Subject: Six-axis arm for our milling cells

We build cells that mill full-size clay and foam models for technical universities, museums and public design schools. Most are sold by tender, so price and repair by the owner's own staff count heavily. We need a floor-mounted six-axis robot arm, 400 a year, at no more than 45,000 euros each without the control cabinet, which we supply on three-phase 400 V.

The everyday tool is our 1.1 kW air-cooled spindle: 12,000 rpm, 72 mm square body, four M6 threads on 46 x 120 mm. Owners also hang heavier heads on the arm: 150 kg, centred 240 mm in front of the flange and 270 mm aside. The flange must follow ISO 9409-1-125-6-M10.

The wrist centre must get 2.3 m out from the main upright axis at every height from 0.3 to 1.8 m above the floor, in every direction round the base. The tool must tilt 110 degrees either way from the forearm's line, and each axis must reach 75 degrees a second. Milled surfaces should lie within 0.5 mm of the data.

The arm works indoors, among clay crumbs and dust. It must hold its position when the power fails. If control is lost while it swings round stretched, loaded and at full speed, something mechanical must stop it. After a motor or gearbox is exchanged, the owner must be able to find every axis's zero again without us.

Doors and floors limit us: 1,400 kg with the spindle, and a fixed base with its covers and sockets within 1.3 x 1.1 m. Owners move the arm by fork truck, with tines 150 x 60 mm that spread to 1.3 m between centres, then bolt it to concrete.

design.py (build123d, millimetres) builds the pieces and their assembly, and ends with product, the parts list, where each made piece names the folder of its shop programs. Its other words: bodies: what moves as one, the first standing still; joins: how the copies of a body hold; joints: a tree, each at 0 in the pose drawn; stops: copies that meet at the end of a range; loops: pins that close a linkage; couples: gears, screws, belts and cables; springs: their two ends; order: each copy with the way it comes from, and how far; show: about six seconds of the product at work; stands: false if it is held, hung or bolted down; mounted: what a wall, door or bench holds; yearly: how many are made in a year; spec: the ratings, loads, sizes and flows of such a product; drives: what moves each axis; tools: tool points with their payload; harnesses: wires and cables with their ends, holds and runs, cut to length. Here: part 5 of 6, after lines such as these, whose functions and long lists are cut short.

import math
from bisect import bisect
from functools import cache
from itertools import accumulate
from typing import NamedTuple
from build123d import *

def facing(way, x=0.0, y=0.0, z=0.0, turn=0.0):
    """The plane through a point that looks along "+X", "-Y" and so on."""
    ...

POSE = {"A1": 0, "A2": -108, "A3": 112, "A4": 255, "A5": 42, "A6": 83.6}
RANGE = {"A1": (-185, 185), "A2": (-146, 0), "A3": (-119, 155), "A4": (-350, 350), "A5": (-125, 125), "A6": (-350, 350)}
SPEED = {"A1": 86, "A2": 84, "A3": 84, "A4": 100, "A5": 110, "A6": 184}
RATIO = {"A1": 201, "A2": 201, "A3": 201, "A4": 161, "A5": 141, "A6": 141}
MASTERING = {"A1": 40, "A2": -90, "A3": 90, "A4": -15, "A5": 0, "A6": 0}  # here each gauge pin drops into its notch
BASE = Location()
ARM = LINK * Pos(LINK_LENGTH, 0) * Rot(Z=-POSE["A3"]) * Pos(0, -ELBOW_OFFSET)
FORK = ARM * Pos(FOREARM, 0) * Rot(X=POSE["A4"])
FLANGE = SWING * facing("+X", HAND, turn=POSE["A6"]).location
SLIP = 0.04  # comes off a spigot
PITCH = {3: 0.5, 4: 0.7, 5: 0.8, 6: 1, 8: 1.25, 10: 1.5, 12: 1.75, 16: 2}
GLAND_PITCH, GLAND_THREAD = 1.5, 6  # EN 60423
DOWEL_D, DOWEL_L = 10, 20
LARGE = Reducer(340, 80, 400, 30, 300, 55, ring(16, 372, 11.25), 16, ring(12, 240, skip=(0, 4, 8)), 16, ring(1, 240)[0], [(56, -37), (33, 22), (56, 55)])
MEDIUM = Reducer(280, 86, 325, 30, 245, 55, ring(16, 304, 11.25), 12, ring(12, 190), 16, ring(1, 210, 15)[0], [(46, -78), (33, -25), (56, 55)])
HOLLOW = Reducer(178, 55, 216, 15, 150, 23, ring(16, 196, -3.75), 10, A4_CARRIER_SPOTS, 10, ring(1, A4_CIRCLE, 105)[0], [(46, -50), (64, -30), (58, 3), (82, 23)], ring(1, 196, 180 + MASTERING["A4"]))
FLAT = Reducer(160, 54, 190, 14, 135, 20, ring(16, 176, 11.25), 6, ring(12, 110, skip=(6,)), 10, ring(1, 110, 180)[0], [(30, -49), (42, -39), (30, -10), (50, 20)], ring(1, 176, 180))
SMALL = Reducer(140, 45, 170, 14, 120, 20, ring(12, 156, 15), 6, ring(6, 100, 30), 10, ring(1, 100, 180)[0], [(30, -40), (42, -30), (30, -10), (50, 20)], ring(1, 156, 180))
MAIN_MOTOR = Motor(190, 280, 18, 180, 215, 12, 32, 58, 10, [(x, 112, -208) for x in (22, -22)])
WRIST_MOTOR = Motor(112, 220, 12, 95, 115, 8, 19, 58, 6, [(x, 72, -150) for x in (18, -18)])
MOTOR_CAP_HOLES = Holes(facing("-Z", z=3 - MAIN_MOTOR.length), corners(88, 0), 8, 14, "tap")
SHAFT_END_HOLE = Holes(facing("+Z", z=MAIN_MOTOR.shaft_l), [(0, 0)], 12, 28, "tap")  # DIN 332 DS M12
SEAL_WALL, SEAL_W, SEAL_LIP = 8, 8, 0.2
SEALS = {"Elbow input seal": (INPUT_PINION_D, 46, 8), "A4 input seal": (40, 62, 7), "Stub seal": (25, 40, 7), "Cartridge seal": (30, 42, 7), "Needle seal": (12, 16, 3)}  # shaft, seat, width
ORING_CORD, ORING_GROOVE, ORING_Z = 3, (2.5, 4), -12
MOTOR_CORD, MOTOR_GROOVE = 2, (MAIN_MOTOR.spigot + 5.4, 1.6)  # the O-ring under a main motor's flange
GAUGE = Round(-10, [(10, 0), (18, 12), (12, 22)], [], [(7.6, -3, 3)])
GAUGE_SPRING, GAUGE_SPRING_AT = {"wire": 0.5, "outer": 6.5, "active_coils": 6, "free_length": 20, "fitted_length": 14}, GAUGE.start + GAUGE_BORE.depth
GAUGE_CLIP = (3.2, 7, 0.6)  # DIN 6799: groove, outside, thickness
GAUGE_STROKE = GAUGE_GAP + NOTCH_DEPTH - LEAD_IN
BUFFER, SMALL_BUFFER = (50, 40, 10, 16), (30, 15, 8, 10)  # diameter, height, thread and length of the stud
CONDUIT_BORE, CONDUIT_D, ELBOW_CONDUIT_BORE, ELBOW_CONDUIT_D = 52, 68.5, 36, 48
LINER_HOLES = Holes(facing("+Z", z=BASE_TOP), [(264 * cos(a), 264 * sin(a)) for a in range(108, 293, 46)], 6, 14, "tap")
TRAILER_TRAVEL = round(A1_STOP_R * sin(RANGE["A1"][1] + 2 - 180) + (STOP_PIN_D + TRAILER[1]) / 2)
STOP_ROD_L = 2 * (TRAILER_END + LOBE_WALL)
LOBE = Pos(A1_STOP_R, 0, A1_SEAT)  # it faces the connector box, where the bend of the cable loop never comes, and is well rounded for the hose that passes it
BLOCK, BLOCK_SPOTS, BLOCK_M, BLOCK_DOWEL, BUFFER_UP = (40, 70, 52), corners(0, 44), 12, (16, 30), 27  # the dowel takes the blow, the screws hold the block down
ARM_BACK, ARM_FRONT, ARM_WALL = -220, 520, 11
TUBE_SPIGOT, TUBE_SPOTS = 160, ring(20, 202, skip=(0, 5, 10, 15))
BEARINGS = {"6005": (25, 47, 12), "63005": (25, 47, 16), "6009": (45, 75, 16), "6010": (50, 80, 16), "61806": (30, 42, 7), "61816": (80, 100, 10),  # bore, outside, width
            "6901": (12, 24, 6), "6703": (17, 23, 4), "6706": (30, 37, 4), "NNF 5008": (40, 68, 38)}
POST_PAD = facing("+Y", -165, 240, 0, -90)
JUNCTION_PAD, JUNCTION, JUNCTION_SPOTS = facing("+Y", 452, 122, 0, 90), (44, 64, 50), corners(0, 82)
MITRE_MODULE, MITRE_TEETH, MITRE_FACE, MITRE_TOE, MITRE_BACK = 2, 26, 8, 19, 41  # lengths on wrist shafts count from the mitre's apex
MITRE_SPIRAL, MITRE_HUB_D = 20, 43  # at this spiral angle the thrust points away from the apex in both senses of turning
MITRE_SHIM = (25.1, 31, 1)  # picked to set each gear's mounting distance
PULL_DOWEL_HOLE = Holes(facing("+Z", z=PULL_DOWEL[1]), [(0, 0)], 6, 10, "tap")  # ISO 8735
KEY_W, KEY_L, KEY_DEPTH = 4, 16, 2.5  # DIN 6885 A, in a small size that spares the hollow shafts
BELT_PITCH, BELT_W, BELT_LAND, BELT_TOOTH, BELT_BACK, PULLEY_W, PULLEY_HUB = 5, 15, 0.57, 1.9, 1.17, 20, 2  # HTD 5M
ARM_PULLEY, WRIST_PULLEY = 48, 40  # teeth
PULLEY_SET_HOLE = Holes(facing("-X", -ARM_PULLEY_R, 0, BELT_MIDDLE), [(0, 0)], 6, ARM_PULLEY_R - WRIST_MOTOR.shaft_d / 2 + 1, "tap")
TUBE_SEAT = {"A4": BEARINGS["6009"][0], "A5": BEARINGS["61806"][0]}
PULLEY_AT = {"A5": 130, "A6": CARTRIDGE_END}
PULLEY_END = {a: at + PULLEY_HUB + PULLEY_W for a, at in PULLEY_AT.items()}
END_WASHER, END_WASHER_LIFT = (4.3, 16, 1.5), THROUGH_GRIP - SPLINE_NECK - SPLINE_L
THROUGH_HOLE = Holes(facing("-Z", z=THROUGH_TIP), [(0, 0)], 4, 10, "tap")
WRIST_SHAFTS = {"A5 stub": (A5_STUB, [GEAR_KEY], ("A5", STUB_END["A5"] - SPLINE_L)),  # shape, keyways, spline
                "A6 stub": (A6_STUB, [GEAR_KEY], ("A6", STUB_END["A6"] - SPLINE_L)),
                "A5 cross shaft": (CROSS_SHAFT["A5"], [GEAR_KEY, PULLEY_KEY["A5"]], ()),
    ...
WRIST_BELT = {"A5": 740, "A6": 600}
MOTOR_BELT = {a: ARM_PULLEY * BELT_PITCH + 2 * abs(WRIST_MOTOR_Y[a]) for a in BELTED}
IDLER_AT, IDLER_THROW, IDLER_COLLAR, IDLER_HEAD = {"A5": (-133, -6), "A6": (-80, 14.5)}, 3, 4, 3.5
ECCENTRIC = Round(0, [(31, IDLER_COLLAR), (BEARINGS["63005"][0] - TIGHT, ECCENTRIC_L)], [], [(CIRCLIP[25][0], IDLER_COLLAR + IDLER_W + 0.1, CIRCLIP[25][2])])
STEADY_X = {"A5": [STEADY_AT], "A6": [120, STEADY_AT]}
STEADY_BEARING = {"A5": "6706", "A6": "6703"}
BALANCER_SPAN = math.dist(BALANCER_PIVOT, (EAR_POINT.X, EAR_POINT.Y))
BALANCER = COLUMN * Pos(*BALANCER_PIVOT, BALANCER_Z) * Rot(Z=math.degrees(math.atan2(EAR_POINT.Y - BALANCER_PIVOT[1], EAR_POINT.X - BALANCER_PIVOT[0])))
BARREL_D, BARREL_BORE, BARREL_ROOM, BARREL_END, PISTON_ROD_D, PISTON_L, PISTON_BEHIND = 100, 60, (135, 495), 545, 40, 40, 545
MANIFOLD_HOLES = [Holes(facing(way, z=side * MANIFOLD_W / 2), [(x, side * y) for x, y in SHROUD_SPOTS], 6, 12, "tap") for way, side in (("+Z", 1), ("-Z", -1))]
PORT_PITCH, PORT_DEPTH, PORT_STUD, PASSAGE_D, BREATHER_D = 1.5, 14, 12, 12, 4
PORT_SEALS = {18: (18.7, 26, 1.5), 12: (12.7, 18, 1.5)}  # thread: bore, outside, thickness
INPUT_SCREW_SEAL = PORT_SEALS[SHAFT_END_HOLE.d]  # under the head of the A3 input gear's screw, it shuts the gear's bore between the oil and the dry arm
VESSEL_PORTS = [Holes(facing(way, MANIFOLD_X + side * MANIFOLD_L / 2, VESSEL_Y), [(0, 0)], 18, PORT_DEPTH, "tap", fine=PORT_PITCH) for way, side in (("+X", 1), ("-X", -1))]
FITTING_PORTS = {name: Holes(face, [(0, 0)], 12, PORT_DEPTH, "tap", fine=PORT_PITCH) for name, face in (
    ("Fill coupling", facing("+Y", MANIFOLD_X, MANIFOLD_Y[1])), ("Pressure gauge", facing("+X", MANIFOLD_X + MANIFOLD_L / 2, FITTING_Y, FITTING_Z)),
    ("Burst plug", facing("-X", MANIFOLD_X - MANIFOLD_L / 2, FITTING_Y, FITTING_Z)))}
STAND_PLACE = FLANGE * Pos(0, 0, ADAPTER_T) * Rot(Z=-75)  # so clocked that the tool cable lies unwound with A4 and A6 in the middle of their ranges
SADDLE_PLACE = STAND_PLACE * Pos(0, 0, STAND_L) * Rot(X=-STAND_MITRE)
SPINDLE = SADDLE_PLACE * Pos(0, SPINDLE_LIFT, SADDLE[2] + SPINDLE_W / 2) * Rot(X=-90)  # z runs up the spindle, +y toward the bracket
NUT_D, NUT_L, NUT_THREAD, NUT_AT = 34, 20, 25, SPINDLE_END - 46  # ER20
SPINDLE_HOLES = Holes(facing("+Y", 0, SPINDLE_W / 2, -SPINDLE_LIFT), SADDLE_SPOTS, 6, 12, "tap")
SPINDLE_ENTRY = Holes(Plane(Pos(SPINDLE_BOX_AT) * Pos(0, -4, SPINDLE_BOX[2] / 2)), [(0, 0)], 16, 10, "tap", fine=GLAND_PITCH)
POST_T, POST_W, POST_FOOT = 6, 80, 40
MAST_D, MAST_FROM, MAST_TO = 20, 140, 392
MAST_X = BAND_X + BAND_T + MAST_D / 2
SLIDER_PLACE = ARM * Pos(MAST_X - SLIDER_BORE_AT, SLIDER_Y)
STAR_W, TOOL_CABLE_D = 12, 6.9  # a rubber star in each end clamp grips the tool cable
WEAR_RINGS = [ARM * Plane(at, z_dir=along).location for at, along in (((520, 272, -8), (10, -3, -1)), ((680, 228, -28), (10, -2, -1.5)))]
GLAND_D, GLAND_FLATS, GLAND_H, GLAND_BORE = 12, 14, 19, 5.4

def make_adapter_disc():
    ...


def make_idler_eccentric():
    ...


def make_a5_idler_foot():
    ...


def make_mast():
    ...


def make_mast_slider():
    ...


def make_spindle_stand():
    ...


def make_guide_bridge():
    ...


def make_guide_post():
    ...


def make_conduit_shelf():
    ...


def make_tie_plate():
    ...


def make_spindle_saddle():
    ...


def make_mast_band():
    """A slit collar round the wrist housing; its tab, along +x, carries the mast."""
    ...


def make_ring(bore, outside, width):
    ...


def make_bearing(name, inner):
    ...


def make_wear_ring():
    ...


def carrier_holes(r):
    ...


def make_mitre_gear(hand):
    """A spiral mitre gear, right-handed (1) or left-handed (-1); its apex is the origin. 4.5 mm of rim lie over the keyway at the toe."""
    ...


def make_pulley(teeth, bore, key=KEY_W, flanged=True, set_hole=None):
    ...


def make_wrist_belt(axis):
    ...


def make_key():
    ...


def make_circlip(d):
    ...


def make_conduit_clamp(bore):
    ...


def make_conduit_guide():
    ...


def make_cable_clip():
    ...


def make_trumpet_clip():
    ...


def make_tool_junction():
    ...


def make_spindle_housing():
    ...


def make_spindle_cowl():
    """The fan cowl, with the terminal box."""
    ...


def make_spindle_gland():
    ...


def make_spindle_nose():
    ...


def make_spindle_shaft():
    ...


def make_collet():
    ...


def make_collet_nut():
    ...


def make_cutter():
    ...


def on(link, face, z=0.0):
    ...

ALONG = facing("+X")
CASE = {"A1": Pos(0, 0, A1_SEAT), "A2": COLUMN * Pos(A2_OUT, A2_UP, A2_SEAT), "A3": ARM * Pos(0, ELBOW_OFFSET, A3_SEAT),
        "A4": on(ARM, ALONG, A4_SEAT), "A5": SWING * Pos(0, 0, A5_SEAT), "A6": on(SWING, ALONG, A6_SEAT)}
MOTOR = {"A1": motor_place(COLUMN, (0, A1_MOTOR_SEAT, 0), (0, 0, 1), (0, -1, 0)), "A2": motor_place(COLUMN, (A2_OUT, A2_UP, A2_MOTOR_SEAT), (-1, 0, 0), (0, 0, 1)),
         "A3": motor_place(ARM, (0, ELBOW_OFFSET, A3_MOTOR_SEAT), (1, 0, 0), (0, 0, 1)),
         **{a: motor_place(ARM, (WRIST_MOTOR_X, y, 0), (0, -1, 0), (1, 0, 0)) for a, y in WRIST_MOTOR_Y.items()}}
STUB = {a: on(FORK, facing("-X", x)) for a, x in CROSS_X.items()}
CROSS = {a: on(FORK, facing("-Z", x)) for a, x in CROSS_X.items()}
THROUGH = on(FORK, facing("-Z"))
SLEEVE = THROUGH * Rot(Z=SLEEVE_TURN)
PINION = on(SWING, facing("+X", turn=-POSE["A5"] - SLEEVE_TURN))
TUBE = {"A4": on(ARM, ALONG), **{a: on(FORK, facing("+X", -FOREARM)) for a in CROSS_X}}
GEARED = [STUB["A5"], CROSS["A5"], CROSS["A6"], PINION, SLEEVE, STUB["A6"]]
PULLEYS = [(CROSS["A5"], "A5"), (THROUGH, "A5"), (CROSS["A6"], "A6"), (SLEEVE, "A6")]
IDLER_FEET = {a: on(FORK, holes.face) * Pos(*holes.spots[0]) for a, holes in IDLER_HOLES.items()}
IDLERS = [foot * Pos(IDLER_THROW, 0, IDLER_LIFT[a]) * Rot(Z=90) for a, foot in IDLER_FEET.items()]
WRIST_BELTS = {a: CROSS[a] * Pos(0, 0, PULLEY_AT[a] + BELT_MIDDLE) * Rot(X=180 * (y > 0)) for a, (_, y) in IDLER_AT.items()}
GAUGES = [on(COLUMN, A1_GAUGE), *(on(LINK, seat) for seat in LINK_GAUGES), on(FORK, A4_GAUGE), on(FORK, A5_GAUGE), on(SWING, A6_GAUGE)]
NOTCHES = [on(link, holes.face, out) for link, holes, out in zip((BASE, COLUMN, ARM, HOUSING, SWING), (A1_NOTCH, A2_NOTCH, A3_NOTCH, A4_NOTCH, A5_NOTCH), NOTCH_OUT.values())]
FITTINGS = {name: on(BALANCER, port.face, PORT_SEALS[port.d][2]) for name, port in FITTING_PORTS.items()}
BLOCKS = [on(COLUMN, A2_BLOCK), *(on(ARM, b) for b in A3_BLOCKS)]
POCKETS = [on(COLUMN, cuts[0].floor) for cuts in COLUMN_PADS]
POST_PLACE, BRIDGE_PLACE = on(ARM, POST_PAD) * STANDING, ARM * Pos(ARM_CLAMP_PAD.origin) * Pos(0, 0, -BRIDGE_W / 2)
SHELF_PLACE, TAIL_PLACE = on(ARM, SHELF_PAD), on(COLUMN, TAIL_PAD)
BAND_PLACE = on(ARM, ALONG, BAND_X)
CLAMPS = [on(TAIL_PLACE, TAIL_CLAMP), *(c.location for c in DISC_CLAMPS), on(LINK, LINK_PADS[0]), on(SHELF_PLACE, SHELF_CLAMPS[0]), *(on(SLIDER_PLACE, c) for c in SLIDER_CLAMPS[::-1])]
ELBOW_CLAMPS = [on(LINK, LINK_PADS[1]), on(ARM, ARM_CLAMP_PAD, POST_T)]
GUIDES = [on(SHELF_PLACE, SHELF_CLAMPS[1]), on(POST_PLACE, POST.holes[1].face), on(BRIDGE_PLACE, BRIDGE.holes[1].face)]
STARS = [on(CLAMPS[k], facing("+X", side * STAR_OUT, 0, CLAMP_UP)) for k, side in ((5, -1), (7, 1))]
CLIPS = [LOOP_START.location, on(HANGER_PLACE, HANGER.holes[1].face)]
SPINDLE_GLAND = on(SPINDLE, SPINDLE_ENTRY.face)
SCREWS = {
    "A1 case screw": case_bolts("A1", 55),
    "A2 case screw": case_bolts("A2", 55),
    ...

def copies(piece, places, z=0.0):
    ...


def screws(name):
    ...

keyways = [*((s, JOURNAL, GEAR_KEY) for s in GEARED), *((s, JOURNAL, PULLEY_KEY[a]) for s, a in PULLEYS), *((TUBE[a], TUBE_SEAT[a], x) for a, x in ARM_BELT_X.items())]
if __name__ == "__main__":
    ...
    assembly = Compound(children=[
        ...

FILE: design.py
        *copies(make_mitre_gear(1), [STUB["A5"], SLEEVE, STUB["A6"]]),  # Mitre gear
        *copies(make_mitre_gear(-1), [CROSS["A5"], CROSS["A6"], PINION]),  # Left mitre gear
        *copies(make_ring(*MITRE_SHIM), GEARED, MITRE_BACK - MITRE_SHIM[2]),  # Mitre shim
        *copies(make_pulley(WRIST_PULLEY, BEARINGS["6005"][0] + SLIP, flanged=False), [shaft * Pos(0, 0, PULLEY_AT[a]) for shaft, a in PULLEYS[::2]]),  # Cross pulley
        *copies(make_pulley(WRIST_PULLEY, BEARINGS["6005"][0] + SLIP), [shaft * Pos(0, 0, PULLEY_AT[a]) for shaft, a in PULLEYS[1::2]]),  # Wrist pulley
        IDLER_FEET["A5"] * make_a5_idler_foot(),  # A5 idler foot-1
        *copies(make_idler_eccentric(), IDLERS),  # Idler eccentric
        *copies(make_bearing("63005", True), IDLERS, IDLER_COLLAR),  # Idler bearing inner
        *copies(make_bearing("63005", False), IDLERS, IDLER_COLLAR),  # Idler bearing outer
        *copies(make_circlip(25), IDLERS, ECCENTRIC.grooves[0][1]),  # Idler circlip
        WRIST_BELTS["A5"] * make_wrist_belt("A5"),  # A5 wrist belt-1
        WRIST_BELTS["A6"] * make_wrist_belt("A6"),  # A6 wrist belt-1
        *copies(make_key(), [on(shaft, facing("+X", d / 2 - KEY_DEPTH, 0, z, 90)) for shaft, d, z in keyways]),  # Key
        *copies(make_circlip(25), [shaft * Pos(0, 0, PULLEY_END[a]) for shaft, a in PULLEYS]),  # Pulley circlip
        on(THROUGH, THROUGH_HOLE.face, END_WASHER_LIFT) * make_ring(*END_WASHER),  # Shaft end washer-1
        FLANGE * make_adapter_disc(),  # Adapter disc-1
        STAND_PLACE * make_spindle_stand(),  # Spindle stand-1
        SADDLE_PLACE * make_spindle_saddle(),  # Spindle saddle-1
        SPINDLE * make_spindle_housing(),  # Spindle housing-1
        SPINDLE * make_spindle_cowl(),  # Spindle cowl-1
        SPINDLE_GLAND * make_spindle_gland(),  # Spindle gland-1
        SPINDLE * make_spindle_nose(),  # Spindle nose-1
        SPINDLE * make_spindle_shaft(),  # Spindle shaft-1
        SPINDLE * Pos(0, 0, NUT_AT) * make_collet(),  # Collet-1
        SPINDLE * Pos(0, 0, NUT_AT) * make_collet_nut(),  # Collet nut-1
        SPINDLE * Pos(0, 0, NUT_AT) * make_cutter(),  # Cutter-1
        SHELF_PLACE * make_conduit_shelf(),  # Conduit shelf-1
        BRIDGE_PLACE * make_guide_bridge(),  # Guide bridge-1
        POST_PLACE * make_guide_post(),  # Guide post-1
        on(ARM, POST_PAD, POST_T) * make_tie_plate(),  # Tie plate-1
        on(ARM, JUNCTION_PAD) * make_tool_junction(),  # Tool junction-1
        BAND_PLACE * make_mast_band(),  # Mast band-1
        on(ARM, facing("+Y", MAST_X, MAST_FROM)) * make_mast(),  # Mast-1
        SLIDER_PLACE * make_mast_slider(),  # Mast slider-1
        *copies(make_conduit_clamp(CONDUIT_D), CLAMPS),  # Conduit clamp
        *copies(make_conduit_clamp(ELBOW_CONDUIT_D), ELBOW_CLAMPS),  # Elbow clamp
        *copies(make_conduit_guide(), GUIDES),  # Conduit guide
        *copies(make_ring(TOOL_CABLE_D, CONDUIT_D, STAR_W), STARS, -STAR_W / 2),  # Cable star
        *copies(make_wear_ring(), WEAR_RINGS),  # Wear ring
        CLIPS[0] * make_cable_clip(),  # Cable clip-1
        CLIPS[1] * make_trumpet_clip(),  # Trumpet clip-1
        *screws("A1 case screw"),  # A1 case screw
        *screws("A2 case screw"),  # A2 case screw
        *screws("A3 case screw"),  # A3 case screw
        *screws("A4 case screw"),  # A4 case screw
        *screws("Wrist screw"),  # Wrist screw
        *screws("A5 case screw"),  # A5 case screw
        *screws("A6 case screw"),  # A6 case screw
        *screws("A1 carrier screw"),  # A1 carrier screw
        *screws("A2 carrier screw"),  # A2 carrier screw
        *screws("A3 carrier screw"),  # A3 carrier screw
        *screws("A4 carrier screw"),  # A4 carrier screw
        *screws("A5 carrier screw"),  # A5 carrier screw
        *screws("A6 carrier screw"),  # A6 carrier screw
        *screws("A1 motor screw"),  # A1 motor screw
        *screws("A2 motor screw"),  # A2 motor screw
        *screws("A3 motor screw"),  # A3 motor screw
        *screws("A4 motor screw"),  # A4 motor screw
        *screws("A5 motor screw"),  # A5 motor screw
        *screws("A6 motor screw"),  # A6 motor screw
        *screws("Motor plate screw"),  # Motor plate screw
        *screws("Window screw"),  # Window screw
        *screws("Main input screw"),  # Main input screw
        *screws("Elbow input screw"),  # Elbow input screw
        *screws("Pulley set screw"),  # Pulley set screw
        *screws("Resolver cap bolt"),  # Resolver cap bolt
        *screws("Base oil plug"),  # Base oil plug
        *screws("Earth screw"),  # Earth screw
        *screws("Earth bolt"),  # Earth bolt
        *screws("Drum screw"),  # Drum screw
        *screws("Panel screw"),  # Panel screw
        *screws("Hood screw"),  # Hood screw
        *screws("Box screw"),  # Box screw
        *screws("Board screw"),  # Board screw
        *screws("Lid screw"),  # Lid screw
        *screws("Motor inlet screw"),  # Motor inlet screw
        *screws("Round inlet screw"),  # Round inlet screw
        *screws("Base clip screw"),  # Base clip screw
        *screws("Liner screw"),  # Liner screw
        *screws("Hanger screw"),  # Hanger screw
        *screws("Hanger clip screw"),  # Hanger clip screw
        *screws("Disc screw"),  # Disc screw
        *screws("Pocket bolt"),  # Pocket bolt
        *screws("Tail screw"),  # Tail screw
        *screws("Tail clamp screw"),  # Tail clamp screw
        *screws("Disc clamp screw"),  # Disc clamp screw
        *screws("Link clamp screw"),  # Link clamp screw
        *screws("Arm clamp screw"),  # Arm clamp screw
        *screws("Mast clamp screw"),  # Mast clamp screw
        *screws("Guide screw"),  # Guide screw
        *screws("A2 block screw"),  # A2 block screw
        *screws("A3 block screw"),  # A3 block screw
        *screws("Column oil plug"),  # Column oil plug
        *screws("Link oil plug"),  # Link oil plug
        *screws("Housing oil plug"),  # Housing oil plug
        *screws("Fork oil plug"),  # Fork oil plug
        *screws("Swing oil plug"),  # Swing oil plug
        *screws("Column keeper screw"),  # Column keeper screw
        *screws("Link keeper screw"),  # Link keeper screw
        *screws("Stop keeper screw"),  # Stop keeper screw
        *screws("Rod keeper screw"),  # Rod keeper screw
        *screws("Seal plate screw"),  # Seal plate screw
        *screws("Gauge bar screw"),  # Gauge bar screw
        *screws("Balancer cover screw"),  # Balancer cover screw
        *screws("Extension screw"),  # Extension screw
        *screws("Belt housing screw"),  # Belt housing screw
        *screws("Retainer screw"),  # Retainer screw
        *screws("Steady screw"),  # Steady screw
        *screws("Post screw"),  # Post screw
        *screws("Shelf screw"),  # Shelf screw
        *screws("Junction screw"),  # Junction screw
        *screws("Band screw"),  # Band screw
        *screws("Slider screw"),  # Slider screw
        *screws("Root cartridge screw"),  # Root cartridge screw
        *screws("Cross cartridge screw"),  # Cross cartridge screw
        *screws("Pinion cartridge screw"),  # Pinion cartridge screw
        *screws("Trunnion screw"),  # Trunnion screw
        *screws("Shaft end screw"),  # Shaft end screw
        *screws("A5 idler screw"),  # A5 idler screw
        *screws("A6 idler screw"),  # A6 idler screw
        *screws("Cap screw"),  # Cap screw
        *screws("Belt cover screw"),  # Belt cover screw
        *screws("Adapter bolt"),  # Adapter bolt
        *screws("Spindle screw"),  # Spindle screw
    ])


# ---------------------------------------------------------------- product
def each(name, *numbers):
    return [f"{name}-{n}" for n in numbers]


def every(*names):
    return [copy for name in names for copy in each(name, *range(1, len(SCREWS[name][3]) + 1))]


def point(place, *at):
    return [round(v, 3) for v in (place * Pos(*at)).position]


def way(place, x=0, y=0, z=1):
    return [round(v, 7) for v in ((place * Pos(x, y, z)).position - place.position).normalized()]


def made(material, finish, *names):
    return {name: {"folder": name.lower().replace(" ", "_"), "material": material, "finish": finish} for name in names}


def bought(name, material, finish, grams, threads=(), **more):
    return {"bought": name, "material": material, "finish": finish, "grams": grams, **({"threads": list(threads)} if threads else {}), **more}


def tapped(*groups):
    return [{"male": False, "d": h.d, "pitch": h.pitch, "from": point(h.face.location, *spot), "to": point(h.face.location, *spot, -h.depth)} for h in groups if h.kind == "tap" for spot in h.spots]


def stud(d, start, end, pitch=None):
    return [{"male": True, "d": d, "pitch": pitch or PITCH[d], "from": [0, 0, start], "to": [0, 0, end]}]


def reducer(size, r, name, kilos):
    return {f"{size} reducer case": bought(name, "alloy steel", "blackened steel" if r in (FLAT, SMALL) else ORANGE, 1000 * kilos[0]),
            f"{size} reducer carrier": bought(name, "alloy steel", "grey steel", 1000 * kilos[1], tapped(carrier_holes(r))),
            f"{size} reducer input": bought(name, "alloy steel", "bright steel", 1000 * kilos[2]),
            f"{size} shaft seal": bought(f"rotary shaft seal {r.out_d} x {r.out_d + 2 * SEAL_WALL} x {SEAL_W}, FKM", "rubber FKM", "black rubber", r.out_d / 4),
            f"{size} O-ring": bought(f"O-ring {r.body_d - 2 * ORING_GROOVE[0]:g} x {ORING_CORD}, NBR", "rubber NBR", "black rubber", r.body_d / 40)}


def pulley(teeth, bore, grams, threads=()):
    """Pulleys, like the mitre gears, are ordered with their bore and keyway finished."""
    return bought(f"timing pulley HTD 5M, {teeth} teeth, 15 mm belt, bore {bore}, keyway", "steel C45", "blackened steel", grams, threads)


def belt(length):
    return bought(f"timing belt round-tooth 5 mm, 15 wide, endless, {length} long, {length // BELT_PITCH} teeth", "rubber", "black rubber", length / 20, flexible=True)


def bearing(name, size, grams, kind="ball"):
    entry = lambda share: bought(f"sealed {kind} bearing {size}-2RS, {' x '.join(map(str, BEARINGS[size]))}", "bearing steel", "ground steel", share * grams)
    return {f"{name} inner": entry(0.35), f"{name} outer": entry(0.65)}


ORANGE, BLACK, GREY = "#e07c1e paint", "#17181a paint", "#66737f paint"
MAIN_MOTOR_NAME = "AC servomotor 400 V, 26 N m, 3000 rpm, 14 A, frame 190, with 24 V holding brake, resolver and winding sensor"
WRIST_MOTOR_NAME = "AC servomotor 400 V, 8 N m, 4500 rpm, 6.5 A, frame 112, with 24 V holding brake, resolver and winding sensor"
# The 271 mm of stroke in use raise the charge to 136 bar at most; axis 2 is then left with 4050 N m at most, loaded or not.
# The piston has 45 mm more: the forward buffer, met at 3.4 degrees, is solid before the piston bottoms at 11.4.
BALANCER_NAME = "counterbalance hydraulic cylinder 60/40 x 320, with accumulator block, 250 bar, charged to 85 bar"
SPINDLE_NAME = "air-cooled milling spindle motor 400 V 1.1 kW 3 A, 12000 rpm, ER20"
PIECES = {
    **made("ductile iron", ORANGE, "Base", "Column", "Link arm"),
    **made("aluminium A356", ORANGE, "Arm", "Belt housing", "Extension", "Fork", "Belt cover", "Swing housing"),
    **made("aluminium 6061-T6", ORANGE, "Wrist housing", "Cheek cap"),
    **made("aluminium 6061-T6", "black anodised aluminium", "Mast slider"),
    **made("mild steel S235", ORANGE, "Cover disc"),
    **made("steel DC01", BLACK, "Drum half", "Connector hood", "Balancer cover"),
    **made("mild steel S235", BLACK, "Connector panel", "Conduit shelf", "Tail plate"),
    **made("mild steel S235", GREY, "Pocket foot", "Pocket arm", "Pocket tube"),
    **made("mild steel S235", "#5c4c3c paint", "Adapter disc", "Spindle stand", "Spindle saddle"),
    **made("mild steel S235", "zinc steel", "Loop hanger", "Guide bridge", "Guide post", "Tie plate", "Mast band", "Mast", "Bearing retainer", "Motor plate"),
    **made("steel C45", "blackened steel", "Buffer block", "Cartridge", "Trunnion", "Pulley spacer", "Idler eccentric", "A5 idler foot", "A4 steady", "Trailing stop", "Gauge bar"),
    **made("aluminium A356", "aluminium", "Resolver box"),
    **made("aluminium 5052-H32", "aluminium", "Box lid"),
    **made("aluminium 6061-T6", "aluminium", "Seal plate"),
    **made("rubber NBR", "black rubber", "Box gasket"),
    **made("acetal (POM)", "black plastic", "Loop liner"),
    **made("steel DC01", ORANGE, "Window cover"),
    **made("stainless steel 303", "stainless steel", "Gauge pin", "Notch pin"),
    **made("stainless steel 304", "stainless steel", "Gauge spring"),
    **made("steel C45", "nickel", "Tool flange", "Gauge cartridge"),
    **made("alloy steel 42CrMo4", "oiled steel", *WRIST_SHAFTS, "A4 tube", "A5 tube", "A6 tube", "A4 hub", "A5 hub", "A6 hub", "Balancer pin", "Stop pin", "Stop rod"),
    **made("FR4", "green", "Resolver board"),
    **reducer("Main", LARGE, f"cycloidal reducer, two-stage, {RATIO['A1']} to 1, 4900 N m, with angular-contact main bearings for a tilting moment of 15000 N m", (18, 58, 0.7)),
    **reducer("Elbow", MEDIUM, f"cycloidal reducer, two-stage, closed at the back, {RATIO['A3']} to 1, 4400 N m, with angular-contact main bearings", (13, 41, 0.8)),
    **reducer("Hollow", HOLLOW, f"cycloidal reducer, hollow shaft, {RATIO['A4']} to 1, 900 N m, with angular-contact main bearings", (3.9, 8.6, 0.5)),
    **reducer("Swing", FLAT, f"cycloidal reducer, {RATIO['A5']} to 1, 900 N m, with crossed-roller bearing", (3, 7.2, 0.25)),
    **reducer("Wrist", SMALL, f"cycloidal reducer, {RATIO['A6']} to 1, 600 N m, with crossed-roller bearing", (2, 5, 0.2)),
    **{name: bought(f"rotary shaft seal {d} x {seat} x {w}, FKM", "rubber FKM", "black rubber", round((seat**2 - d**2) * w / 900, 1)) for name, (d, seat, w) in SEALS.items()},
    "Carrier cap": bought("sealing end cap 50 x 8, NBR on steel", "rubber NBR", "black rubber", 18),
    "Core plug": bought("cup core plug DIN 443, 65", "steel", "zinc steel", 60),
    "Motor O-ring": bought(f"O-ring {MAIN_MOTOR.spigot} x {MOTOR_CORD}, NBR", "rubber NBR", "black rubber", 2),
    "Main motor": bought(MAIN_MOTOR_NAME, "steel", BLACK, 21000, tapped(MOTOR_CAP_HOLES)),
    "Main motor rotor": bought(MAIN_MOTOR_NAME, "steel", "bright steel", 7000, tapped(SHAFT_END_HOLE)),
    "Wrist motor": bought(WRIST_MOTOR_NAME, "steel", BLACK, 6600),
    "Wrist motor rotor": bought(WRIST_MOTOR_NAME, "steel", "bright steel", 2300),
    "A6 motor": bought(WRIST_MOTOR_NAME + ", splined shaft", "steel", BLACK, 6600),
    "A6 motor rotor": bought(WRIST_MOTOR_NAME + ", splined shaft", "steel", "bright steel", 2300),
    "Balancer barrel": bought(BALANCER_NAME, "steel", BLACK, 22000, tapped(*MANIFOLD_HOLES, *VESSEL_PORTS, *FITTING_PORTS.values())),
    "Balancer rod": bought(BALANCER_NAME, "steel, hard chromed", "chrome", 7000),
    "Accumulator": bought("diaphragm accumulator 0.75 l, 250 bar, M18 x 1.5, filled with nitrogen to 75 bar", "steel", BLACK, 4000, stud(18, 0, -PORT_STUD, PORT_PITCH)),
    **{name: bought(f"{what}, M12 x 1.5", "steel", "zinc steel", grams, stud(12, 0, -PORT_STUD, PORT_PITCH)) for name, what, grams in (
        ("Fill coupling", "screw coupling for filling and bleeding, with check valve and cap, 630 bar", 75), ("Pressure gauge", "pressure gauge 40, 0 to 250 bar, glycerine-filled", 110),
        ("Burst plug", "burst disc plug, 230 bar", 40))},
    **{name: bought(f"bonded sealing washer M{m}, {' x '.join(map(str, PORT_SEALS[m]))}, steel with NBR lip", "steel", "zinc steel", grams) for name, m, grams in (("Accumulator seal", 18, 3), ("Fitting seal", 12, 1.5))},
    "Elbow sealing washer": bought(f"bonded sealing washer for a socket screw M{SHAFT_END_HOLE.d}, {' x '.join(map(str, INPUT_SCREW_SEAL))}, steel with FKM lip", "steel", "zinc steel", 1.5),
    "Eye circlip": bought("bore circlip DIN 472 68 x 2.5, groove 71 x 2.65", "spring steel", "blackened spring steel", 19),
    **bearing("Eye bearing", "NNF 5008", 540, "cylindrical roller"),
    "Pin circlip": bought("shaft circlip DIN 471 40 x 1.75, groove 37.5 x 1.85", "spring steel", "blackened spring steel", 6.01),
    **dict.fromkeys(("Pulley circlip", "Idler circlip"), bought("shaft circlip DIN 471 25 x 1.2, groove 23.9 x 1.3", "spring steel", "blackened spring steel", 1.838)),
    "Gauge clip": {"bought": f"DIN6799 {GAUGE_CLIP[0]}"},
    **dict.fromkeys(("Extension washer", "Cheek washer"), {"bought": "ISO7089 M10"}),
    "Liner washer": bought("large washer ISO 7093 M6, 6.4 x 18 x 1.6", "steel", "zinc steel", 2.8),
    "Shaft end washer": bought("large washer M4, 16 x 1.5, zinc steel", "steel", "zinc steel", 2),
    "Key": bought("parallel key DIN6885 A 4 x 4 x 16, steel C45", "steel C45", "bright steel", 1.9),
    "Dowel": {"bought": f"ISO2338 {DOWEL_D}x{DOWEL_L}"},
    "Pull dowel": bought("hardened dowel with M6 pulling thread, ISO 8735 10 x 40", "steel", "ground steel", 22, tapped(PULL_DOWEL_HOLE)),
    "Block dowel": {"bought": "ISO2338 {}x{}".format(*BLOCK_DOWEL)},
    **bearing("Bearing", "6005", 80),
    **bearing("A4 tube bearing", "6009", 245),
    **bearing("A5 tube bearing", "61806", 26),
    **bearing("Cheek bearing", "61816", 150),
    **bearing("Steady bearing", "6010", 260),
    **bearing("Idler bearing", "63005", 100),
    **bearing("A5 steady bearing", STEADY_BEARING["A5"], 8),
    **bearing("A6 steady bearing", STEADY_BEARING["A6"], 4),
    **bearing("Nose bearing", "6901", 11),
    **{f"Thrust bearing {ring}": bought("axial ball bearing, one direction, 12 x 26 x 9", "bearing steel", "ground steel", grams) for ring, grams in (("inner", 14), ("outer", 8))},
    "Needle cup": bought("drawn cup needle bearing HK1210, 12 x 16 x 10", "case-hardened sheet steel", "bright steel", 2.53),
    "Needle cage": bought("drawn cup needle bearing HK1210, 12 x 16 x 10", "bearing steel 100Cr6 needles in a steel cage", "bright steel", 2.07),
    **{name: bought(f"spiral mitre bevel gear, module {MITRE_MODULE}, {MITRE_TEETH} teeth, {MITRE_SPIRAL} degrees {hand} hand, case-hardened and ground, bore 25, keyway", "case-hardening steel 16MnCr5", "blackened steel", 175)
       for name, hand in (("Mitre gear", "right"), ("Left mitre gear", "left"))},
    "Mitre shim": bought("precision shim ring 25 x 31, picked from 0.8 to 1.2 thick", "spring steel", "bright steel", 2),
    "Motor pulley": pulley(ARM_PULLEY, WRIST_MOTOR.shaft_d, 600, tapped(PULLEY_SET_HOLE)),
    "A4 tube pulley": pulley(ARM_PULLEY, TUBE_SEAT["A4"], 430),
    "A5 tube pulley": pulley(ARM_PULLEY, TUBE_SEAT["A5"], 560),
    "Cross pulley": pulley(WRIST_PULLEY, 25, 370),
    "Wrist pulley": pulley(WRIST_PULLEY, 25, 390),
    **{f"{a} motor belt": belt(length) for a, length in MOTOR_BELT.items()},
    **{f"{a} wrist belt": belt(length) for a, length in WRIST_BELT.items()},
    **{name: bought(f"stop buffer {d} x {height} with M{m} stud, polyurethane", "rubber", "black rubber", grams, stud(m, 0, -length))
       for name, (d, height, m, length), grams in (("Buffer", BUFFER, 135), ("Small buffer", SMALL_BUFFER, 25))},
    "Crash buffer": bought("crash buffer 48 x 85, bore 24: aluminium crush core with a polyurethane liner, between two end caps, 66 kN over 56 mm, 3.7 kJ", "aluminium", "aluminium", 90),
    "Cable gland": bought("EMC cable gland M12 x 1.5, IP68, with screen spring, for 3 to 6.5 mm", "brass", "nickel", 13, stud(GLAND_D, 0, -GLAND_THREAD, GLAND_PITCH)),
    "Cable star": bought(f"slit rubber cable star for a conduit clamp NW52, one {TOOL_CABLE_D} mm cable", "rubber", "black rubber", 50),
    "Wear ring": bought("two-piece wear ring for corrugated conduit NW52, polyamide", "PA6", "#8c9094 plastic", 50),
    "Grommet": bought("slit rubber grommet 21 for a 60 hole in 6 mm plate", "rubber", "black rubber", 40),
    "Conduit clamp": bought("hinged conduit clamp NW52, polyamide", "PA6", "black plastic", 170),
    "Elbow clamp": bought("hinged conduit clamp NW36, polyamide", "PA6", "black plastic", 130),
    "Conduit guide": bought("hinged conduit guide with trumpet NW52, polyamide", "PA6", "black plastic", 340),
    "Cable clip": bought("hinged conduit clamp NW25 with a strain-relief insert, polyamide", "PA6", "black plastic", 80),
    "Trumpet clip": bought("hinged conduit clamp NW25 with a strain-relief insert and a trumpet R110, polyamide", "PA6", "black plastic", 120),
    "Motor inlet": bought("heavy-duty bulkhead socket, MIL-DTL-5015 shell 40, 47 contacts, 500 V, 23 A power contacts", "aluminium", "grey paint", 420),
    "Data inlet": bought("M23 bulkhead socket, 12 contacts", "brass", "nickel", 70),
    "Spindle inlet": bought("M23 bulkhead power socket, 6 contacts, 630 V", "brass", "nickel", 70),
    "Tool junction": bought("junction box with two M23 power sockets, 630 V", "aluminium", "#3a3d42 paint", 320),
    "Spindle housing": bought(SPINDLE_NAME, "aluminium", "aluminium", 2700, tapped(SPINDLE_HOLES)),

    "Spindle cowl": bought(SPINDLE_NAME, "PA6", "black plastic", 400, tapped(SPINDLE_ENTRY)),
    "Spindle gland": bought("EMC cable gland M16 x 1.5 with a two-screw strain-relief clamp, for 6 to 10 mm", "brass", "nickel", 45, stud(SPINDLE_ENTRY.d, 0, -GLAND_THREAD, GLAND_PITCH)),
    "Spindle nose": bought(SPINDLE_NAME, "steel", "blackened steel", 700),
    "Spindle shaft": bought(SPINDLE_NAME, "steel", "blackened steel", 1400, stud(NUT_THREAD, NUT_AT + NUT_L + 2, NUT_AT + 6, 1.5)),
    "Collet": bought("collet ER20, 8 mm", "spring steel", "bright steel", 40),
    "Collet nut": bought("collet nut ER20, M25 x 1.5", "steel", "blackened steel", 60, [{**stud(NUT_THREAD, 3, NUT_L, 1.5)[0], "male": False}]),
    "Cutter": bought("ball-nose cutter 8 x 90, HSS", "high-speed steel", "grey steel", 35),
    **{name: {"bought": f"{standard} M{m}x{length}"} for name, (standard, m, length, _) in SCREWS.items()},
}
PIECES["Gauge cartridge"]["threads"] = stud(10, GAUGE.grooves[0][1], GAUGE.start)


def pair(name, *numbers):
    return [f"{name} {ring}-{n}" for n in numbers for ring in ("inner", "outer")]


def needle(k):
    return [f"Needle cup-{k}", f"Needle cage-{k}"]


MITRES = ["Mitre gear-1", *each("Left mitre gear", 1, 2, 3), *each("Mitre gear", 2, 3)]  # by geared shaft


def on_shaft(k):
    """The bearing rings, mitre gear, shim and key that turn with the k-th geared shaft."""
    return [*each("Bearing inner", 2 * k - 1, 2 * k), MITRES[k - 1], f"Mitre shim-{k}", f"Key-{k}"]


def on_pulley(k):
    return [f"{'Cross' if k % 2 else 'Wrist'} pulley-{(k + 1) // 2}", f"Key-{k + 6}", f"Pulley circlip-{k}"]


def gauge(k):
    return [f"Gauge cartridge-{k}", f"Gauge spring-{k}"]


WASHERS = each("Extension washer", *range(1, len(TUBE_SPOTS) + 1))
CHEEK_WASHERS = each("Cheek washer", *range(1, len(FLAT.out_spots) + 1))
LINER_WASHERS = each("Liner washer", *range(1, len(LINER_HOLES.spots) + 1))
GAUGED = dict(zip(POSE, ("column", "link arm", "link arm", "fork", "fork", "swing")))  # the body that carries each gauge
NOTCHED = ["Base-1", "Column-1", "Arm-1", "Wrist housing-1", "Swing housing-1"]
BODIES = {
    "base": ["Base-1"],
    "column": ["Column-1", "Main reducer carrier-1", "Dowel-1", "Main reducer case-2", "Main shaft seal-2", "Main O-ring-2", *each("Main motor", 1, 2), *each("Motor O-ring", 1, 2), *each("Resolver cap bolt", 1, 2, 3, 4), "Cover disc-1", "Grommet-1", "Loop hanger-1", "Trumpet clip-1",
               "Tail plate-1", *each("Pocket foot", 1, 2), *each("Pocket arm", 1, 2, 3, 4), *each("Pocket tube", 1, 2), "Buffer block-1", *each("Buffer", 1, 4), "Block dowel-1", *gauge(1), "Notch pin-2",
               "Core plug-1", "Stop pin-1", "Balancer pin-1", "Eye bearing inner-1", "Pin circlip-1", *each("Conduit clamp", 1, 2, 3, 4),
               *every("A1 carrier screw", "A2 case screw", "A1 motor screw", "A2 motor screw", "Hanger screw", "Hanger clip screw", "Disc screw", "Pocket bolt", "Tail screw", "Tail clamp screw", "Disc clamp screw", "A2 block screw", "Column oil plug", "Column keeper screw", "Stop keeper screw")],
    "link arm": ["Link arm-1", "Main reducer carrier-2", "Elbow reducer carrier-1", "Elbow input seal-1", *each("Dowel", 2, 3), "Balancer pin-2", "Eye bearing inner-2", "Pin circlip-2", "Conduit clamp-5", "Elbow clamp-1",
                 *gauge(2), *gauge(3), *every("A2 carrier screw", "A3 carrier screw", "Link clamp screw", "Link oil plug", "Link keeper screw")],
    "arm": ["Arm-1", "Belt housing-1", *each("Bearing retainer", 1, 2), "Steady bearing outer-1", "Extension-1", "Wrist housing-1", "Elbow reducer case-1", "Elbow shaft seal-1", "Elbow O-ring-1", "Hollow reducer case-1", "Hollow shaft seal-1", "Hollow O-ring-1",
            "Main motor-3", *each("Resolver cap bolt", 5, 6), *each("Wrist motor", 1, 2), "A6 motor-1", "A4 motor belt-1", "A5 motor belt-1", "A4 tube bearing outer-1", "A5 tube bearing outer-1", *each("Dowel", 7, 8, 9, 10),
            *each("Buffer block", 2, 3), *each("Buffer", 2, 3), "Conduit shelf-1", "Guide bridge-1", "Guide post-1", "Tie plate-1", "Tool junction-1", "Mast band-1", "Mast-1", "Mast slider-1",
            "Elbow clamp-2", *each("Conduit clamp", 6, 7, 8), *each("Conduit guide", 1, 2, 3), *each("Cable star", 1, 2), *each("Wear ring", 1, 2),
            *each("Block dowel", 2, 3), *each("Notch pin", 3, 4), *each("Motor plate", 1, 2), *each("Window cover", 1, 2), "Seal plate-1", "A4 input seal-1", *WASHERS,
            *every("A3 case screw", "A4 case screw", "Wrist screw", "A3 motor screw", "Arm clamp screw", "Mast clamp screw", "Guide screw", "A3 block screw", "Extension screw", "Belt housing screw", "Retainer screw",
                   "Steady screw", "Post screw", "Shelf screw", "Junction screw", "Band screw", "Slider screw",
                   "A4 motor screw", "A5 motor screw", "A6 motor screw", "Motor plate screw", "Window screw", "Seal plate screw", "Housing oil plug")],
    "fork": ["Fork-1", "Belt cover-1", "Cheek cap-1", "Hollow reducer carrier-1", "Swing reducer carrier-1", "Dowel-4", "Pull dowel-1", *CHEEK_WASHERS, *each("Cartridge", 1, 2, 3), *each("Bearing outer", 1, 2, 3, 4, 5, 6),
             "Cheek bearing outer-1", "A5 wrist belt-1", "A6 wrist belt-1", "A5 idler foot-1", *each("Idler circlip", 1, 2), *each("Idler eccentric", 1, 2), *each("Idler bearing inner", 1, 2),
             *each("Cartridge seal", 1, 2, 3), "Carrier cap-1", "Nose bearing outer-1", *each("Small buffer", 1, 2), *gauge(4), *gauge(5),
             *every("A5 idler screw", "A6 idler screw", "A4 carrier screw", "A5 carrier screw", "Root cartridge screw", "Cross cartridge screw", "Cap screw", "Belt cover screw", "Fork oil plug")],
    "swing": ["Swing housing-1", "Trunnion-1", "Cartridge-4", *each("Bearing outer", 7, 8, 9, 10), "Cheek bearing inner-1", *(f"{size} {part}-1" for size in ("Swing", "Wrist") for part in ("reducer case", "shaft seal", "O-ring")),
              *each("Cartridge seal", 4, 5), "Notch pin-5", "Gauge bar-1", *gauge(6), *every("A5 case screw", "A6 case screw", "Pinion cartridge screw", "Trunnion screw", "Gauge bar screw", "Swing oil plug")],
    "flange": ["Tool flange-1", "Wrist reducer carrier-1", "Carrier cap-2", *each("Dowel", 5, 6), "Adapter disc-1", "Spindle stand-1", "Spindle saddle-1", "Spindle housing-1", "Spindle cowl-1", "Spindle gland-1", "Spindle nose-1",
               *every("A6 carrier screw", "Adapter bolt", "Spindle screw")],
    "spindle": ["Spindle shaft-1", "Collet-1", "Collet nut-1", "Cutter-1"],
    "balancer": ["Balancer barrel-1", "Eye bearing outer-1", "Eye circlip-1", *each("Accumulator", 1, 2), *each("Accumulator seal", 1, 2), *(f"{name}-1" for name in FITTINGS),
                 *each("Fitting seal", 1, 2, 3), "Balancer cover-1", *every("Balancer cover screw")],
    "balancer rod": ["Balancer rod-1", "Eye bearing outer-2", "Eye circlip-2"],
    "A1 rotor": ["Main motor rotor-1", "Main reducer input-1", "Main input screw-1"],
    "A2 rotor": ["Main motor rotor-2", "Main reducer input-2", "Main input screw-2"],
    "A3 rotor": ["Main motor rotor-3", "Elbow reducer input-1", "Elbow sealing washer-1", "Elbow input screw-1"],
    "A4 rotor": ["Wrist motor rotor-1", "Motor pulley-1", "Pulley set screw-1"],
    "A4 shaft": ["A4 tube-1", "Hollow reducer input-1", "A4 tube pulley-1", "A4 tube bearing inner-1", "Key-11", "A4 hub-1", "A4 steady-1", "Steady bearing inner-1", "A5 steady bearing outer-1", "Stub seal-1"],
    "A5 rotor": ["Wrist motor rotor-2", "Motor pulley-2", "Pulley set screw-2"],
    "A5 shaft": ["A5 stub-1", "A5 tube-1", "A5 tube pulley-1", "A5 tube bearing inner-1", "Key-12", "A5 hub-1", "A5 steady bearing inner-1", *each("A6 steady bearing outer", 1, 2),
                 "Thrust bearing outer-1", "Needle seal-1", *on_shaft(1), *needle(1), *needle(2)],
    "A5 cross": ["A5 cross shaft-1", "Pulley spacer-1", *on_shaft(2), *on_pulley(1)],
    "A5 input": ["Through shaft-1", "Swing reducer input-1", "Shaft end washer-1", "Shaft end screw-1", *on_pulley(2)],
    "A6 shaft": ["A6 stub-1", "A6 tube-1", "A6 motor rotor-1", MITRES[5], "Mitre shim-6", "Key-6", *each("A6 hub", 1, 2), *each("A6 steady bearing inner", 1, 2), "Thrust bearing inner-1", "Nose bearing inner-1"],
    "A6 cross": ["A6 cross shaft-1", *on_shaft(3), *on_pulley(3)],
    "A6 sleeve": ["Hollow shaft-1", *on_shaft(5), *on_pulley(4), *needle(3), *needle(4), "Needle seal-2"],
    "A6 input": ["Pinion shaft-1", "Wrist reducer input-1", *on_shaft(4)],
    "A5 idler": ["Idler bearing outer-1"],
    "A6 idler": ["Idler bearing outer-2"],
    "trailing stop": ["Trailing stop-1"],
    **{f"{axis} gauge": [f"Gauge pin-{k}", f"Gauge clip-{k}"] for k, axis in enumerate(GAUGED, 1)},
}
GEARED_SHAFTS = ["A5 stub-1", "A5 cross shaft-1", "A6 cross shaft-1", "Pinion shaft-1", "Hollow shaft-1", "A6 stub-1"]
SIZES = [("Main", 1), ("Main", 2), ("Elbow", 1), ("Hollow", 1), ("Swing", 1), ("Wrist", 1)]
JOINS = [
    # MIG fillet welds
    *([f"Pocket arm-{k}", f"Pocket {to}-{(k + 1) // 2}", "weld"] for k in (1, 2, 3, 4) for to in ("foot", "tube")),
    ["Spindle stand-1", "Adapter disc-1", "weld"], ["Spindle stand-1", "Spindle saddle-1", "weld"], ["Mast-1", "Mast band-1", "weld"],
    *([hub, f"{hub[:2]} tube-1", "weld"] for hub in ("A4 hub-1", "A5 hub-1", "A6 hub-1", "A6 hub-2")),  # by laser, on a mandrel
    ["Mast band-1", "Wrist housing-1", "clamp"], ["Grommet-1", "Cover disc-1", "snap"],
    ["Collet-1", "Cutter-1", "clamp"],  # the nut closes the collet on its taper
    # Seals, caps, cable stars and dowels are sold oversize and drawn at their nominal size
    ["Core plug-1", "Column-1", "press"], ["A4 input seal-1", "Seal plate-1", "press"], ["Stub seal-1", "Hollow reducer input-1", "press"],
    *([f"Cartridge seal-{k}", into, "press"] for k, into in enumerate([*each("Cartridge", 1, 2, 3, 4), "Trunnion-1"], 1)),
    ["Carrier cap-1", "Swing reducer carrier-1", "press"], ["Carrier cap-2", "Wrist reducer carrier-1", "press"], ["Needle seal-1", "A5 stub-1", "press"], ["Needle seal-2", "Hollow shaft-1", "press"],
    *([f"Block dowel-{k}", into, "press"] for k, into in enumerate(("Column-1", "Arm-1", "Arm-1"), 1)),
    *([f"{size} shaft seal-{n}", f"{size} reducer case-{n}", "press"] for size, n in SIZES),
    *([f"Dowel-{k + 1}", into, "press"] for k, into in enumerate([*(f"{size} reducer carrier-{n}" for size, n in SIZES if size != "Swing"), "Tool flange-1", *["Arm-1"] * 3, "Extension-1"])),
    ["Pull dowel-1", "Fork-1", "press"],
    ["Balancer pin-1", "Column-1", "press"], ["Balancer pin-2", "Link arm-1", "press"], ["Eye bearing outer-1", "Balancer barrel-1", "press"], ["Eye bearing outer-2", "Balancer rod-1", "press"],
    ["Stop pin-1", "Column-1", "press"], *([f"Crash buffer-{k}", "Stop rod-1", "press"] for k in (1, 2)), *([f"Notch pin-{k}", into, "press"] for k, into in enumerate(NOTCHED, 1)),
    ["Cable star-1", "Conduit clamp-6", "press"], ["Cable star-2", "Conduit clamp-8", "press"],
    *([f"{a} tube-1", f"{a} tube {what}-1", "press"] for a in TUBE_SEAT for what in ("pulley", "bearing inner")),
    *([copy, f"{copy[:2]} tube-1", "glue"] for copy in ("A4 steady-1", "A5 steady bearing inner-1", *each("A6 steady bearing inner", 1, 2))),  # anaerobic retaining compound
    *([shaft, gear, "press"] for shaft, gear in zip(GEARED_SHAFTS, MITRES)),
    *([GEARED_SHAFTS[k // 2], f"Bearing inner-{k + 1}", "press"] for k in range(10)),
    *([f"Needle cup-{k + 1}", ("A5 stub-1", "Hollow shaft-1")[k // 2], "press"] for k in range(4)),
    ["Cheek bearing inner-1", "Trunnion-1", "press"], ["Nose bearing inner-1", "A6 stub-1", "press"],
    *([f"Pulley circlip-{k + 1}", shaft, "snap"] for k, shaft in enumerate(("A5 cross shaft-1", "Through shaft-1", "A6 cross shaft-1", "Hollow shaft-1"))),
    *([f"Pin circlip-{k}", f"Balancer pin-{k}", "snap"] for k in (1, 2)), *([f"Gauge clip-{k}", f"Gauge pin-{k}", "snap"] for k in range(1, 7)),
    *([f"Idler circlip-{k}", f"Idler eccentric-{k}", "snap"] for k in (1, 2)), ["Eye circlip-1", "Balancer barrel-1", "snap"], ["Eye circlip-2", "Balancer rod-1", "snap"],
]


def hinge(name, parent, child, place, sense=1, **more):
    return {"name": name, "type": "hinge", "on": parent, "moves": child, "at": point(place), "axis": way(place, z=sense), **more}


def travel(axis):
    return [end - POSE[axis] for end in RANGE[axis]]


# A1, A2, A3 and A5 meet buffers a little past their limits; A4 and A6 turn on without a stop.
JOINTS = [
    hinge("A1", "base", "column", CASE["A1"], -1, range=travel("A1")),
    hinge("A2", "column", "link arm", CASE["A2"], -1, range=travel("A2")),
    hinge("A3", "link arm", "arm", CASE["A3"], -1, range=travel("A3")),
    hinge("A4", "arm", "fork", CASE["A4"], range=travel("A4")),
    hinge("A5", "fork", "swing", FORK, range=travel("A5")),
    hinge("A6", "swing", "flange", CASE["A6"], range=travel("A6")),
    hinge("spindle", "flange", "spindle", SPINDLE, -1),
    hinge("balancer swing", "column", "balancer", BALANCER, range=[-10, 22]),
    {"name": "balancer stroke", "type": "slide", "on": "balancer", "moves": "balancer rod", "at": point(BALANCER, BARREL_END, 0), "axis": way(BALANCER, 1, 0, 0),
     "range": [round(end + PISTON_BEHIND - BALANCER_SPAN, 1) for end in (BARREL_ROOM[0], BARREL_ROOM[1] - PISTON_L)]},
    *(hinge(name, parent, name, place) for name, parent, place in (
        ("A1 rotor", "column", MOTOR["A1"]), ("A2 rotor", "column", MOTOR["A2"]), ("A3 rotor", "arm", MOTOR["A3"]), ("A4 shaft", "arm", on(ARM, ALONG, ARM_BACK)), ("A4 rotor", "arm", MOTOR["A4"]),
        ("A5 input", "swing", THROUGH), ("A5 cross", "fork", CROSS["A5"]), ("A5 shaft", "fork", STUB["A5"]), ("A5 rotor", "arm", MOTOR["A5"]),
        ("A6 input", "swing", PINION), ("A6 sleeve", "swing", SLEEVE), ("A6 cross", "fork", CROSS["A6"]), ("A6 shaft", "fork", STUB["A6"]),
        ("A5 idler", "fork", IDLERS[0]), ("A6 idler", "fork", IDLERS[1]))),
    {"name": "trailing stop", "type": "slide", "on": "base", "moves": "trailing stop", "at": point(LOBE), "axis": way(LOBE, 0, 1, 0), "range": [-TRAILER_TRAVEL, TRAILER_TRAVEL]},  # it stays where the stop pin last pushed it
    *({"name": f"{axis} gauge", "type": "slide", "on": parent, "moves": f"{axis} gauge", "at": point(place), "axis": way(place, z=-1), "range": [0, GAUGE_STROKE], "after": {axis: MASTERING[axis] - POSE[axis]}}
      for (axis, parent), place in zip(GAUGED.items(), GAUGES)),
]
STOPS = [
    *({"joint": "trailing stop", "at": side * TRAILER_TRAVEL, "between": ["Trailing stop-1", f"Crash buffer-{k}"]} for k, side in ((1, 1), (2, -1))),
    *({"joint": f"A{k} gauge", "at": 0, "between": [f"Gauge clip-{k}", f"Gauge cartridge-{k}"]} for k in range(1, 7)),
    *({"joint": f"A{k} gauge", "at": GAUGE_STROKE, "between": [f"Gauge pin-{k}", notch]} for k, notch in enumerate([*each("Notch pin", 1, 2, 3, 4, 5), "Tool flange-1"], 1)),
]
SPRINGS = [{"copy": f"Gauge spring-{k}", "from": [parent, point(place, 0, 0, GAUGE_SPRING_AT)], "to": [f"{axis} gauge", point(place, 0, 0, GAUGE_SPRING_AT + GAUGE_SPRING["fitted_length"])]}
           for k, ((axis, parent), place) in enumerate(zip(GAUGED.items(), GAUGES), 1)]
COUPLES = [
    *({"follows": follower, "drive": axis, "ratio": sense * RATIO[axis], "between": [f"{size} reducer input-{n}", f"{size} reducer carrier-{n}"], "unit": True}
      for axis, (size, n), follower, sense in zip(RATIO, SIZES, ("A1 rotor", "A2 rotor", "A3 rotor", "A4 shaft", "A5 input", "A6 input"), (1, -1, 1, 1, 1, 1))),
    {"follows": "A4 rotor", "drive": "A4 shaft", "between": ["Motor pulley-1", "A4 tube pulley-1"], "belt": "A4 motor belt-1"},
    {"follows": "A5 cross", "drive": "A5 input", "between": ["Cross pulley-1", "Wrist pulley-1"], "belt": "A5 wrist belt-1"},
    {"follows": "A5 shaft", "drive": "A5 cross", "ratio": -1, "between": ["Mitre gear-1", "Left mitre gear-1"]},
    {"follows": "A5 rotor", "drive": "A5 shaft", "between": ["Motor pulley-2", "A5 tube pulley-1"], "belt": "A5 motor belt-1"},
    {"follows": "A6 sleeve", "drive": "A6 input", "ratio": -1, "between": ["Mitre gear-2", "Left mitre gear-3"]},
    {"follows": "A6 cross", "drive": "A6 sleeve", "between": ["Cross pulley-2", "Wrist pulley-2"], "belt": "A6 wrist belt-1"},
    {"follows": "A6 shaft", "drive": "A6 cross", "ratio": -1, "between": ["Mitre gear-3", "Left mitre gear-2"]},
    {"follows": "A5 idler", "drive": "A5 cross", "between": ["Idler bearing outer-1", "Cross pulley-1"], "belt": "A5 wrist belt-1", "crossed": True},
    {"follows": "A6 idler", "drive": "A6 cross", "between": ["Idler bearing outer-2", "Cross pulley-2"], "belt": "A6 wrist belt-1", "crossed": True},
]
# Rated torque is the motor's times the ratio at 85 % efficiency, or the reducer's rating where that is less.
# The A6 motor turns with A5 as well as with A4
DRIVES = [
    *({"joint": axis, "by": [f"{motor}-{n}", f"{motor} rotor-{n}"], "rated": rated, "peak": 2.5 * rated, "speed": SPEED[axis], "brake": True, **({"with": also} if also else {})}
      for axis, motor, n, rated, also in (("A1", "Main motor", 1, 4400, ""), ("A2", "Main motor", 2, 4400, ""), ("A3", "Main motor", 3, 4400, ""),
                                          ("A4", "Wrist motor", 1, 900, ""), ("A5", "Wrist motor", 2, 900, "A4"), ("A6", "A6 motor", 1, 600, "A4"))),
    {"joint": "spindle", "by": ["Spindle housing-1", "Spindle shaft-1"], "rated": 0.87, "peak": 1.7, "speed": 72000, "brake": False},
]


def put(what, place, distance, *direction):
    """A step: what comes in over a distance, along z of a place or another of its directions."""
    return {"put": [what] if isinstance(what, str) else what, "from": [math.copysign(1, distance) * v for v in way(place, *direction)], "travel": abs(distance)}


def first(*what):
    return {"put": list(what)}


def group(name, *steps):
    return {"group": name, "steps": list(steps)}


def drive_in(*names):
    """The steps that put screws in, one for each way that they point."""
    steps = {}
    for name in names:
        for copy, place in zip(every(name), SCREWS[name][3]):
            steps.setdefault((name, *(round(v, 4) for v in way(place))), put([], place, SCREWS[name][2] + 1))["put"].append(copy)
    return list(steps.values())


def one_by_one(*names):
    return [put(copy, place, SCREWS[name][2] + 1) for name in names for copy, place in zip(every(name), SCREWS[name][3])]


def gearbox(axis):
    """Gives a reducer its seal and its O-ring, and presses the dowel into its carrier, at the bench."""
    size, n = SIZES[int(axis[1]) - 1]
    parts = ("case", "carrier") if axis in ("A1", "A2", "A3") else ("case", "carrier", "input")
    dowel = [put(f"Dowel-{k}", CASE[axis], 20) for k, doweled in enumerate(("A1", "A2", "A3", "A4", "A6"), 1) if doweled == axis]
    return group(f"{axis} reducer", first(*(f"{size} reducer {part}-{n}" for part in parts)), *dowel, put(f"{size} shaft seal-{n}", CASE[axis], 50), put(f"{size} O-ring-{n}", CASE[axis], -100),
                 *[put("Elbow input seal-1", CASE[axis], -10)] * (axis == "A3"), *[put("Stub seal-1", CASE[axis], 70)] * (axis == "A4"))


def main_motor(k, distance):
    axis = f"A{k}"
    rotor, gear, *washers, screw = BODIES[f"{axis} rotor"]
    return [group(f"{axis} motor", first(f"Main motor-{k}", rotor), put(gear, MOTOR[axis], 60), *(put(washer, MOTOR[axis], 10) for washer in washers), put(screw, MOTOR[axis], 105),
                  *[put(f"Motor O-ring-{k}", MOTOR[axis], 140)] * (axis != "A3"), put(each("Resolver cap bolt", 2 * k - 1, 2 * k), MOTOR[axis], -15)),
            put(f"@{axis} motor", MOTOR[axis], -distance), *drive_in(f"{axis} motor screw")]


def geared(k, housing):
    """Builds the k-th geared shaft into its cartridge."""
    shaft = GEARED[k - 1]
    return [first(housing), put(f"Cartridge seal-{k}", shaft, 30), put(GEARED_SHAFTS[k - 1], shaft, 100), put(pair("Bearing", 2 * k), shaft, 110), put(pair("Bearing", 2 * k - 1), shaft, -40),
            put(f"Mitre shim-{k}", shaft, -30), put(f"Key-{k}", shaft, 20, 1, 0, 0), put(MITRES[k - 1], shaft, -30)]


def needles(k, shaft):
    return [put(needle(k), shaft, -20), put(needle(k + 1), shaft, 20), put(f"Needle seal-{(k + 1) // 2}", shaft, 20)]


def belted(k):
    return [put(on_pulley(k)[0], PULLEYS[k - 1][0], 60), put(f"Pulley circlip-{k}", PULLEYS[k - 1][0], 10)]


def laid_on(name):
    return {"put": [name], "in_place": "wound"}  # a slack belt is bent into its flanged pulley and led over the plain one


def idler(k, axis):
    return [group(f"{axis} idler", first(f"Idler eccentric-{k}"), put(pair("Idler bearing", k), THROUGH, 22), put(f"Idler circlip-{k}", THROUGH, 10)),
            put(f"@{axis} idler", THROUGH, 30), *drive_in(f"{axis} idler screw")]


def drive_tube(axis, *pressed):
    """A tube gets its hubs, bearings and pulley at the bench, and then only slides into the arm."""
    hubs = [put(f"{axis} hub-1", TUBE[axis], 20), *[put("A6 hub-2", TUBE[axis], -20)] * (axis == "A6")]
    steadies = [pair(f"{axis} steady bearing", k + 1) for k in range(len(STEADY_X[axis]))] if axis in STEADY_X else ["A4 steady-1"]
    return [group(f"{axis} tube", first(f"{axis} tube-1"), *hubs, *(put(steady, TUBE[axis], 850) for steady in steadies), *pressed), put(f"@{axis} tube", TUBE[axis], -1260)]


def belted_motor(k, axis):
    return [group(f"{axis} motor", first(f"Wrist motor-{k}", f"Wrist motor rotor-{k}"), put(f"Motor plate-{k}", MOTOR[axis], 60), *drive_in(f"{axis} motor screw"),
                  put(f"Motor pulley-{k}", MOTOR[axis], 60), put(f"Pulley set screw-{k}", MOTOR[axis], -30, 1, 0, 0)), put(f"@{axis} motor", MOTOR[axis], -80)]


def gauged(k):
    place = GAUGES[k - 1]
    return [group(f"gauge {k}", first(f"Gauge cartridge-{k}"), put(f"Gauge spring-{k}", place, 20), put(f"Gauge pin-{k}", place, 42), put(f"Gauge clip-{k}", place, -10, 1, 0, 0)), put(f"@gauge {k}", place, 50)]


def notched(k):
    return put(f"Notch pin-{k}", NOTCHES[k - 1], 70)


def pocket(k):
    place = POCKETS[k - 1]
    return group(f"pocket {k}", first(f"Pocket foot-{k}"), put(each("Pocket arm", 2 * k - 1, 2 * k), place, 30), put(f"Pocket tube-{k}", place, 30, 0, 1, 0))


def block_dowel(k):
    return put(f"Block dowel-{k}", BLOCKS[k - 1], 20)


def stop(k):
    return [group(f"stop {k}", first(f"Buffer block-{k}"), put(f"Buffer-{k}", BLOCKS[k - 1], 20, 1, 0, 0)), put(f"@stop {k}", BLOCKS[k - 1], 60)]


ORDER = [
    first("Base-1"), gearbox("A1"), put("@A1 reducer", BASE, 100), *drive_in("A1 case screw"),
    put("Cable clip-1", BASE, 30), put("Loop liner-1", BASE, 260), put(LINER_WASHERS, BASE, 20), *drive_in("Base clip screw", "Liner screw", "Base oil plug", "Earth screw"),
    notched(1), put([*each("Crash buffer", 1, 2), "Trailing stop-1"], BASE, 90), put("Stop rod-1", BASE, STOP_ROD_L + 20, 0, 1, 0), *drive_in("Rod keeper screw"),
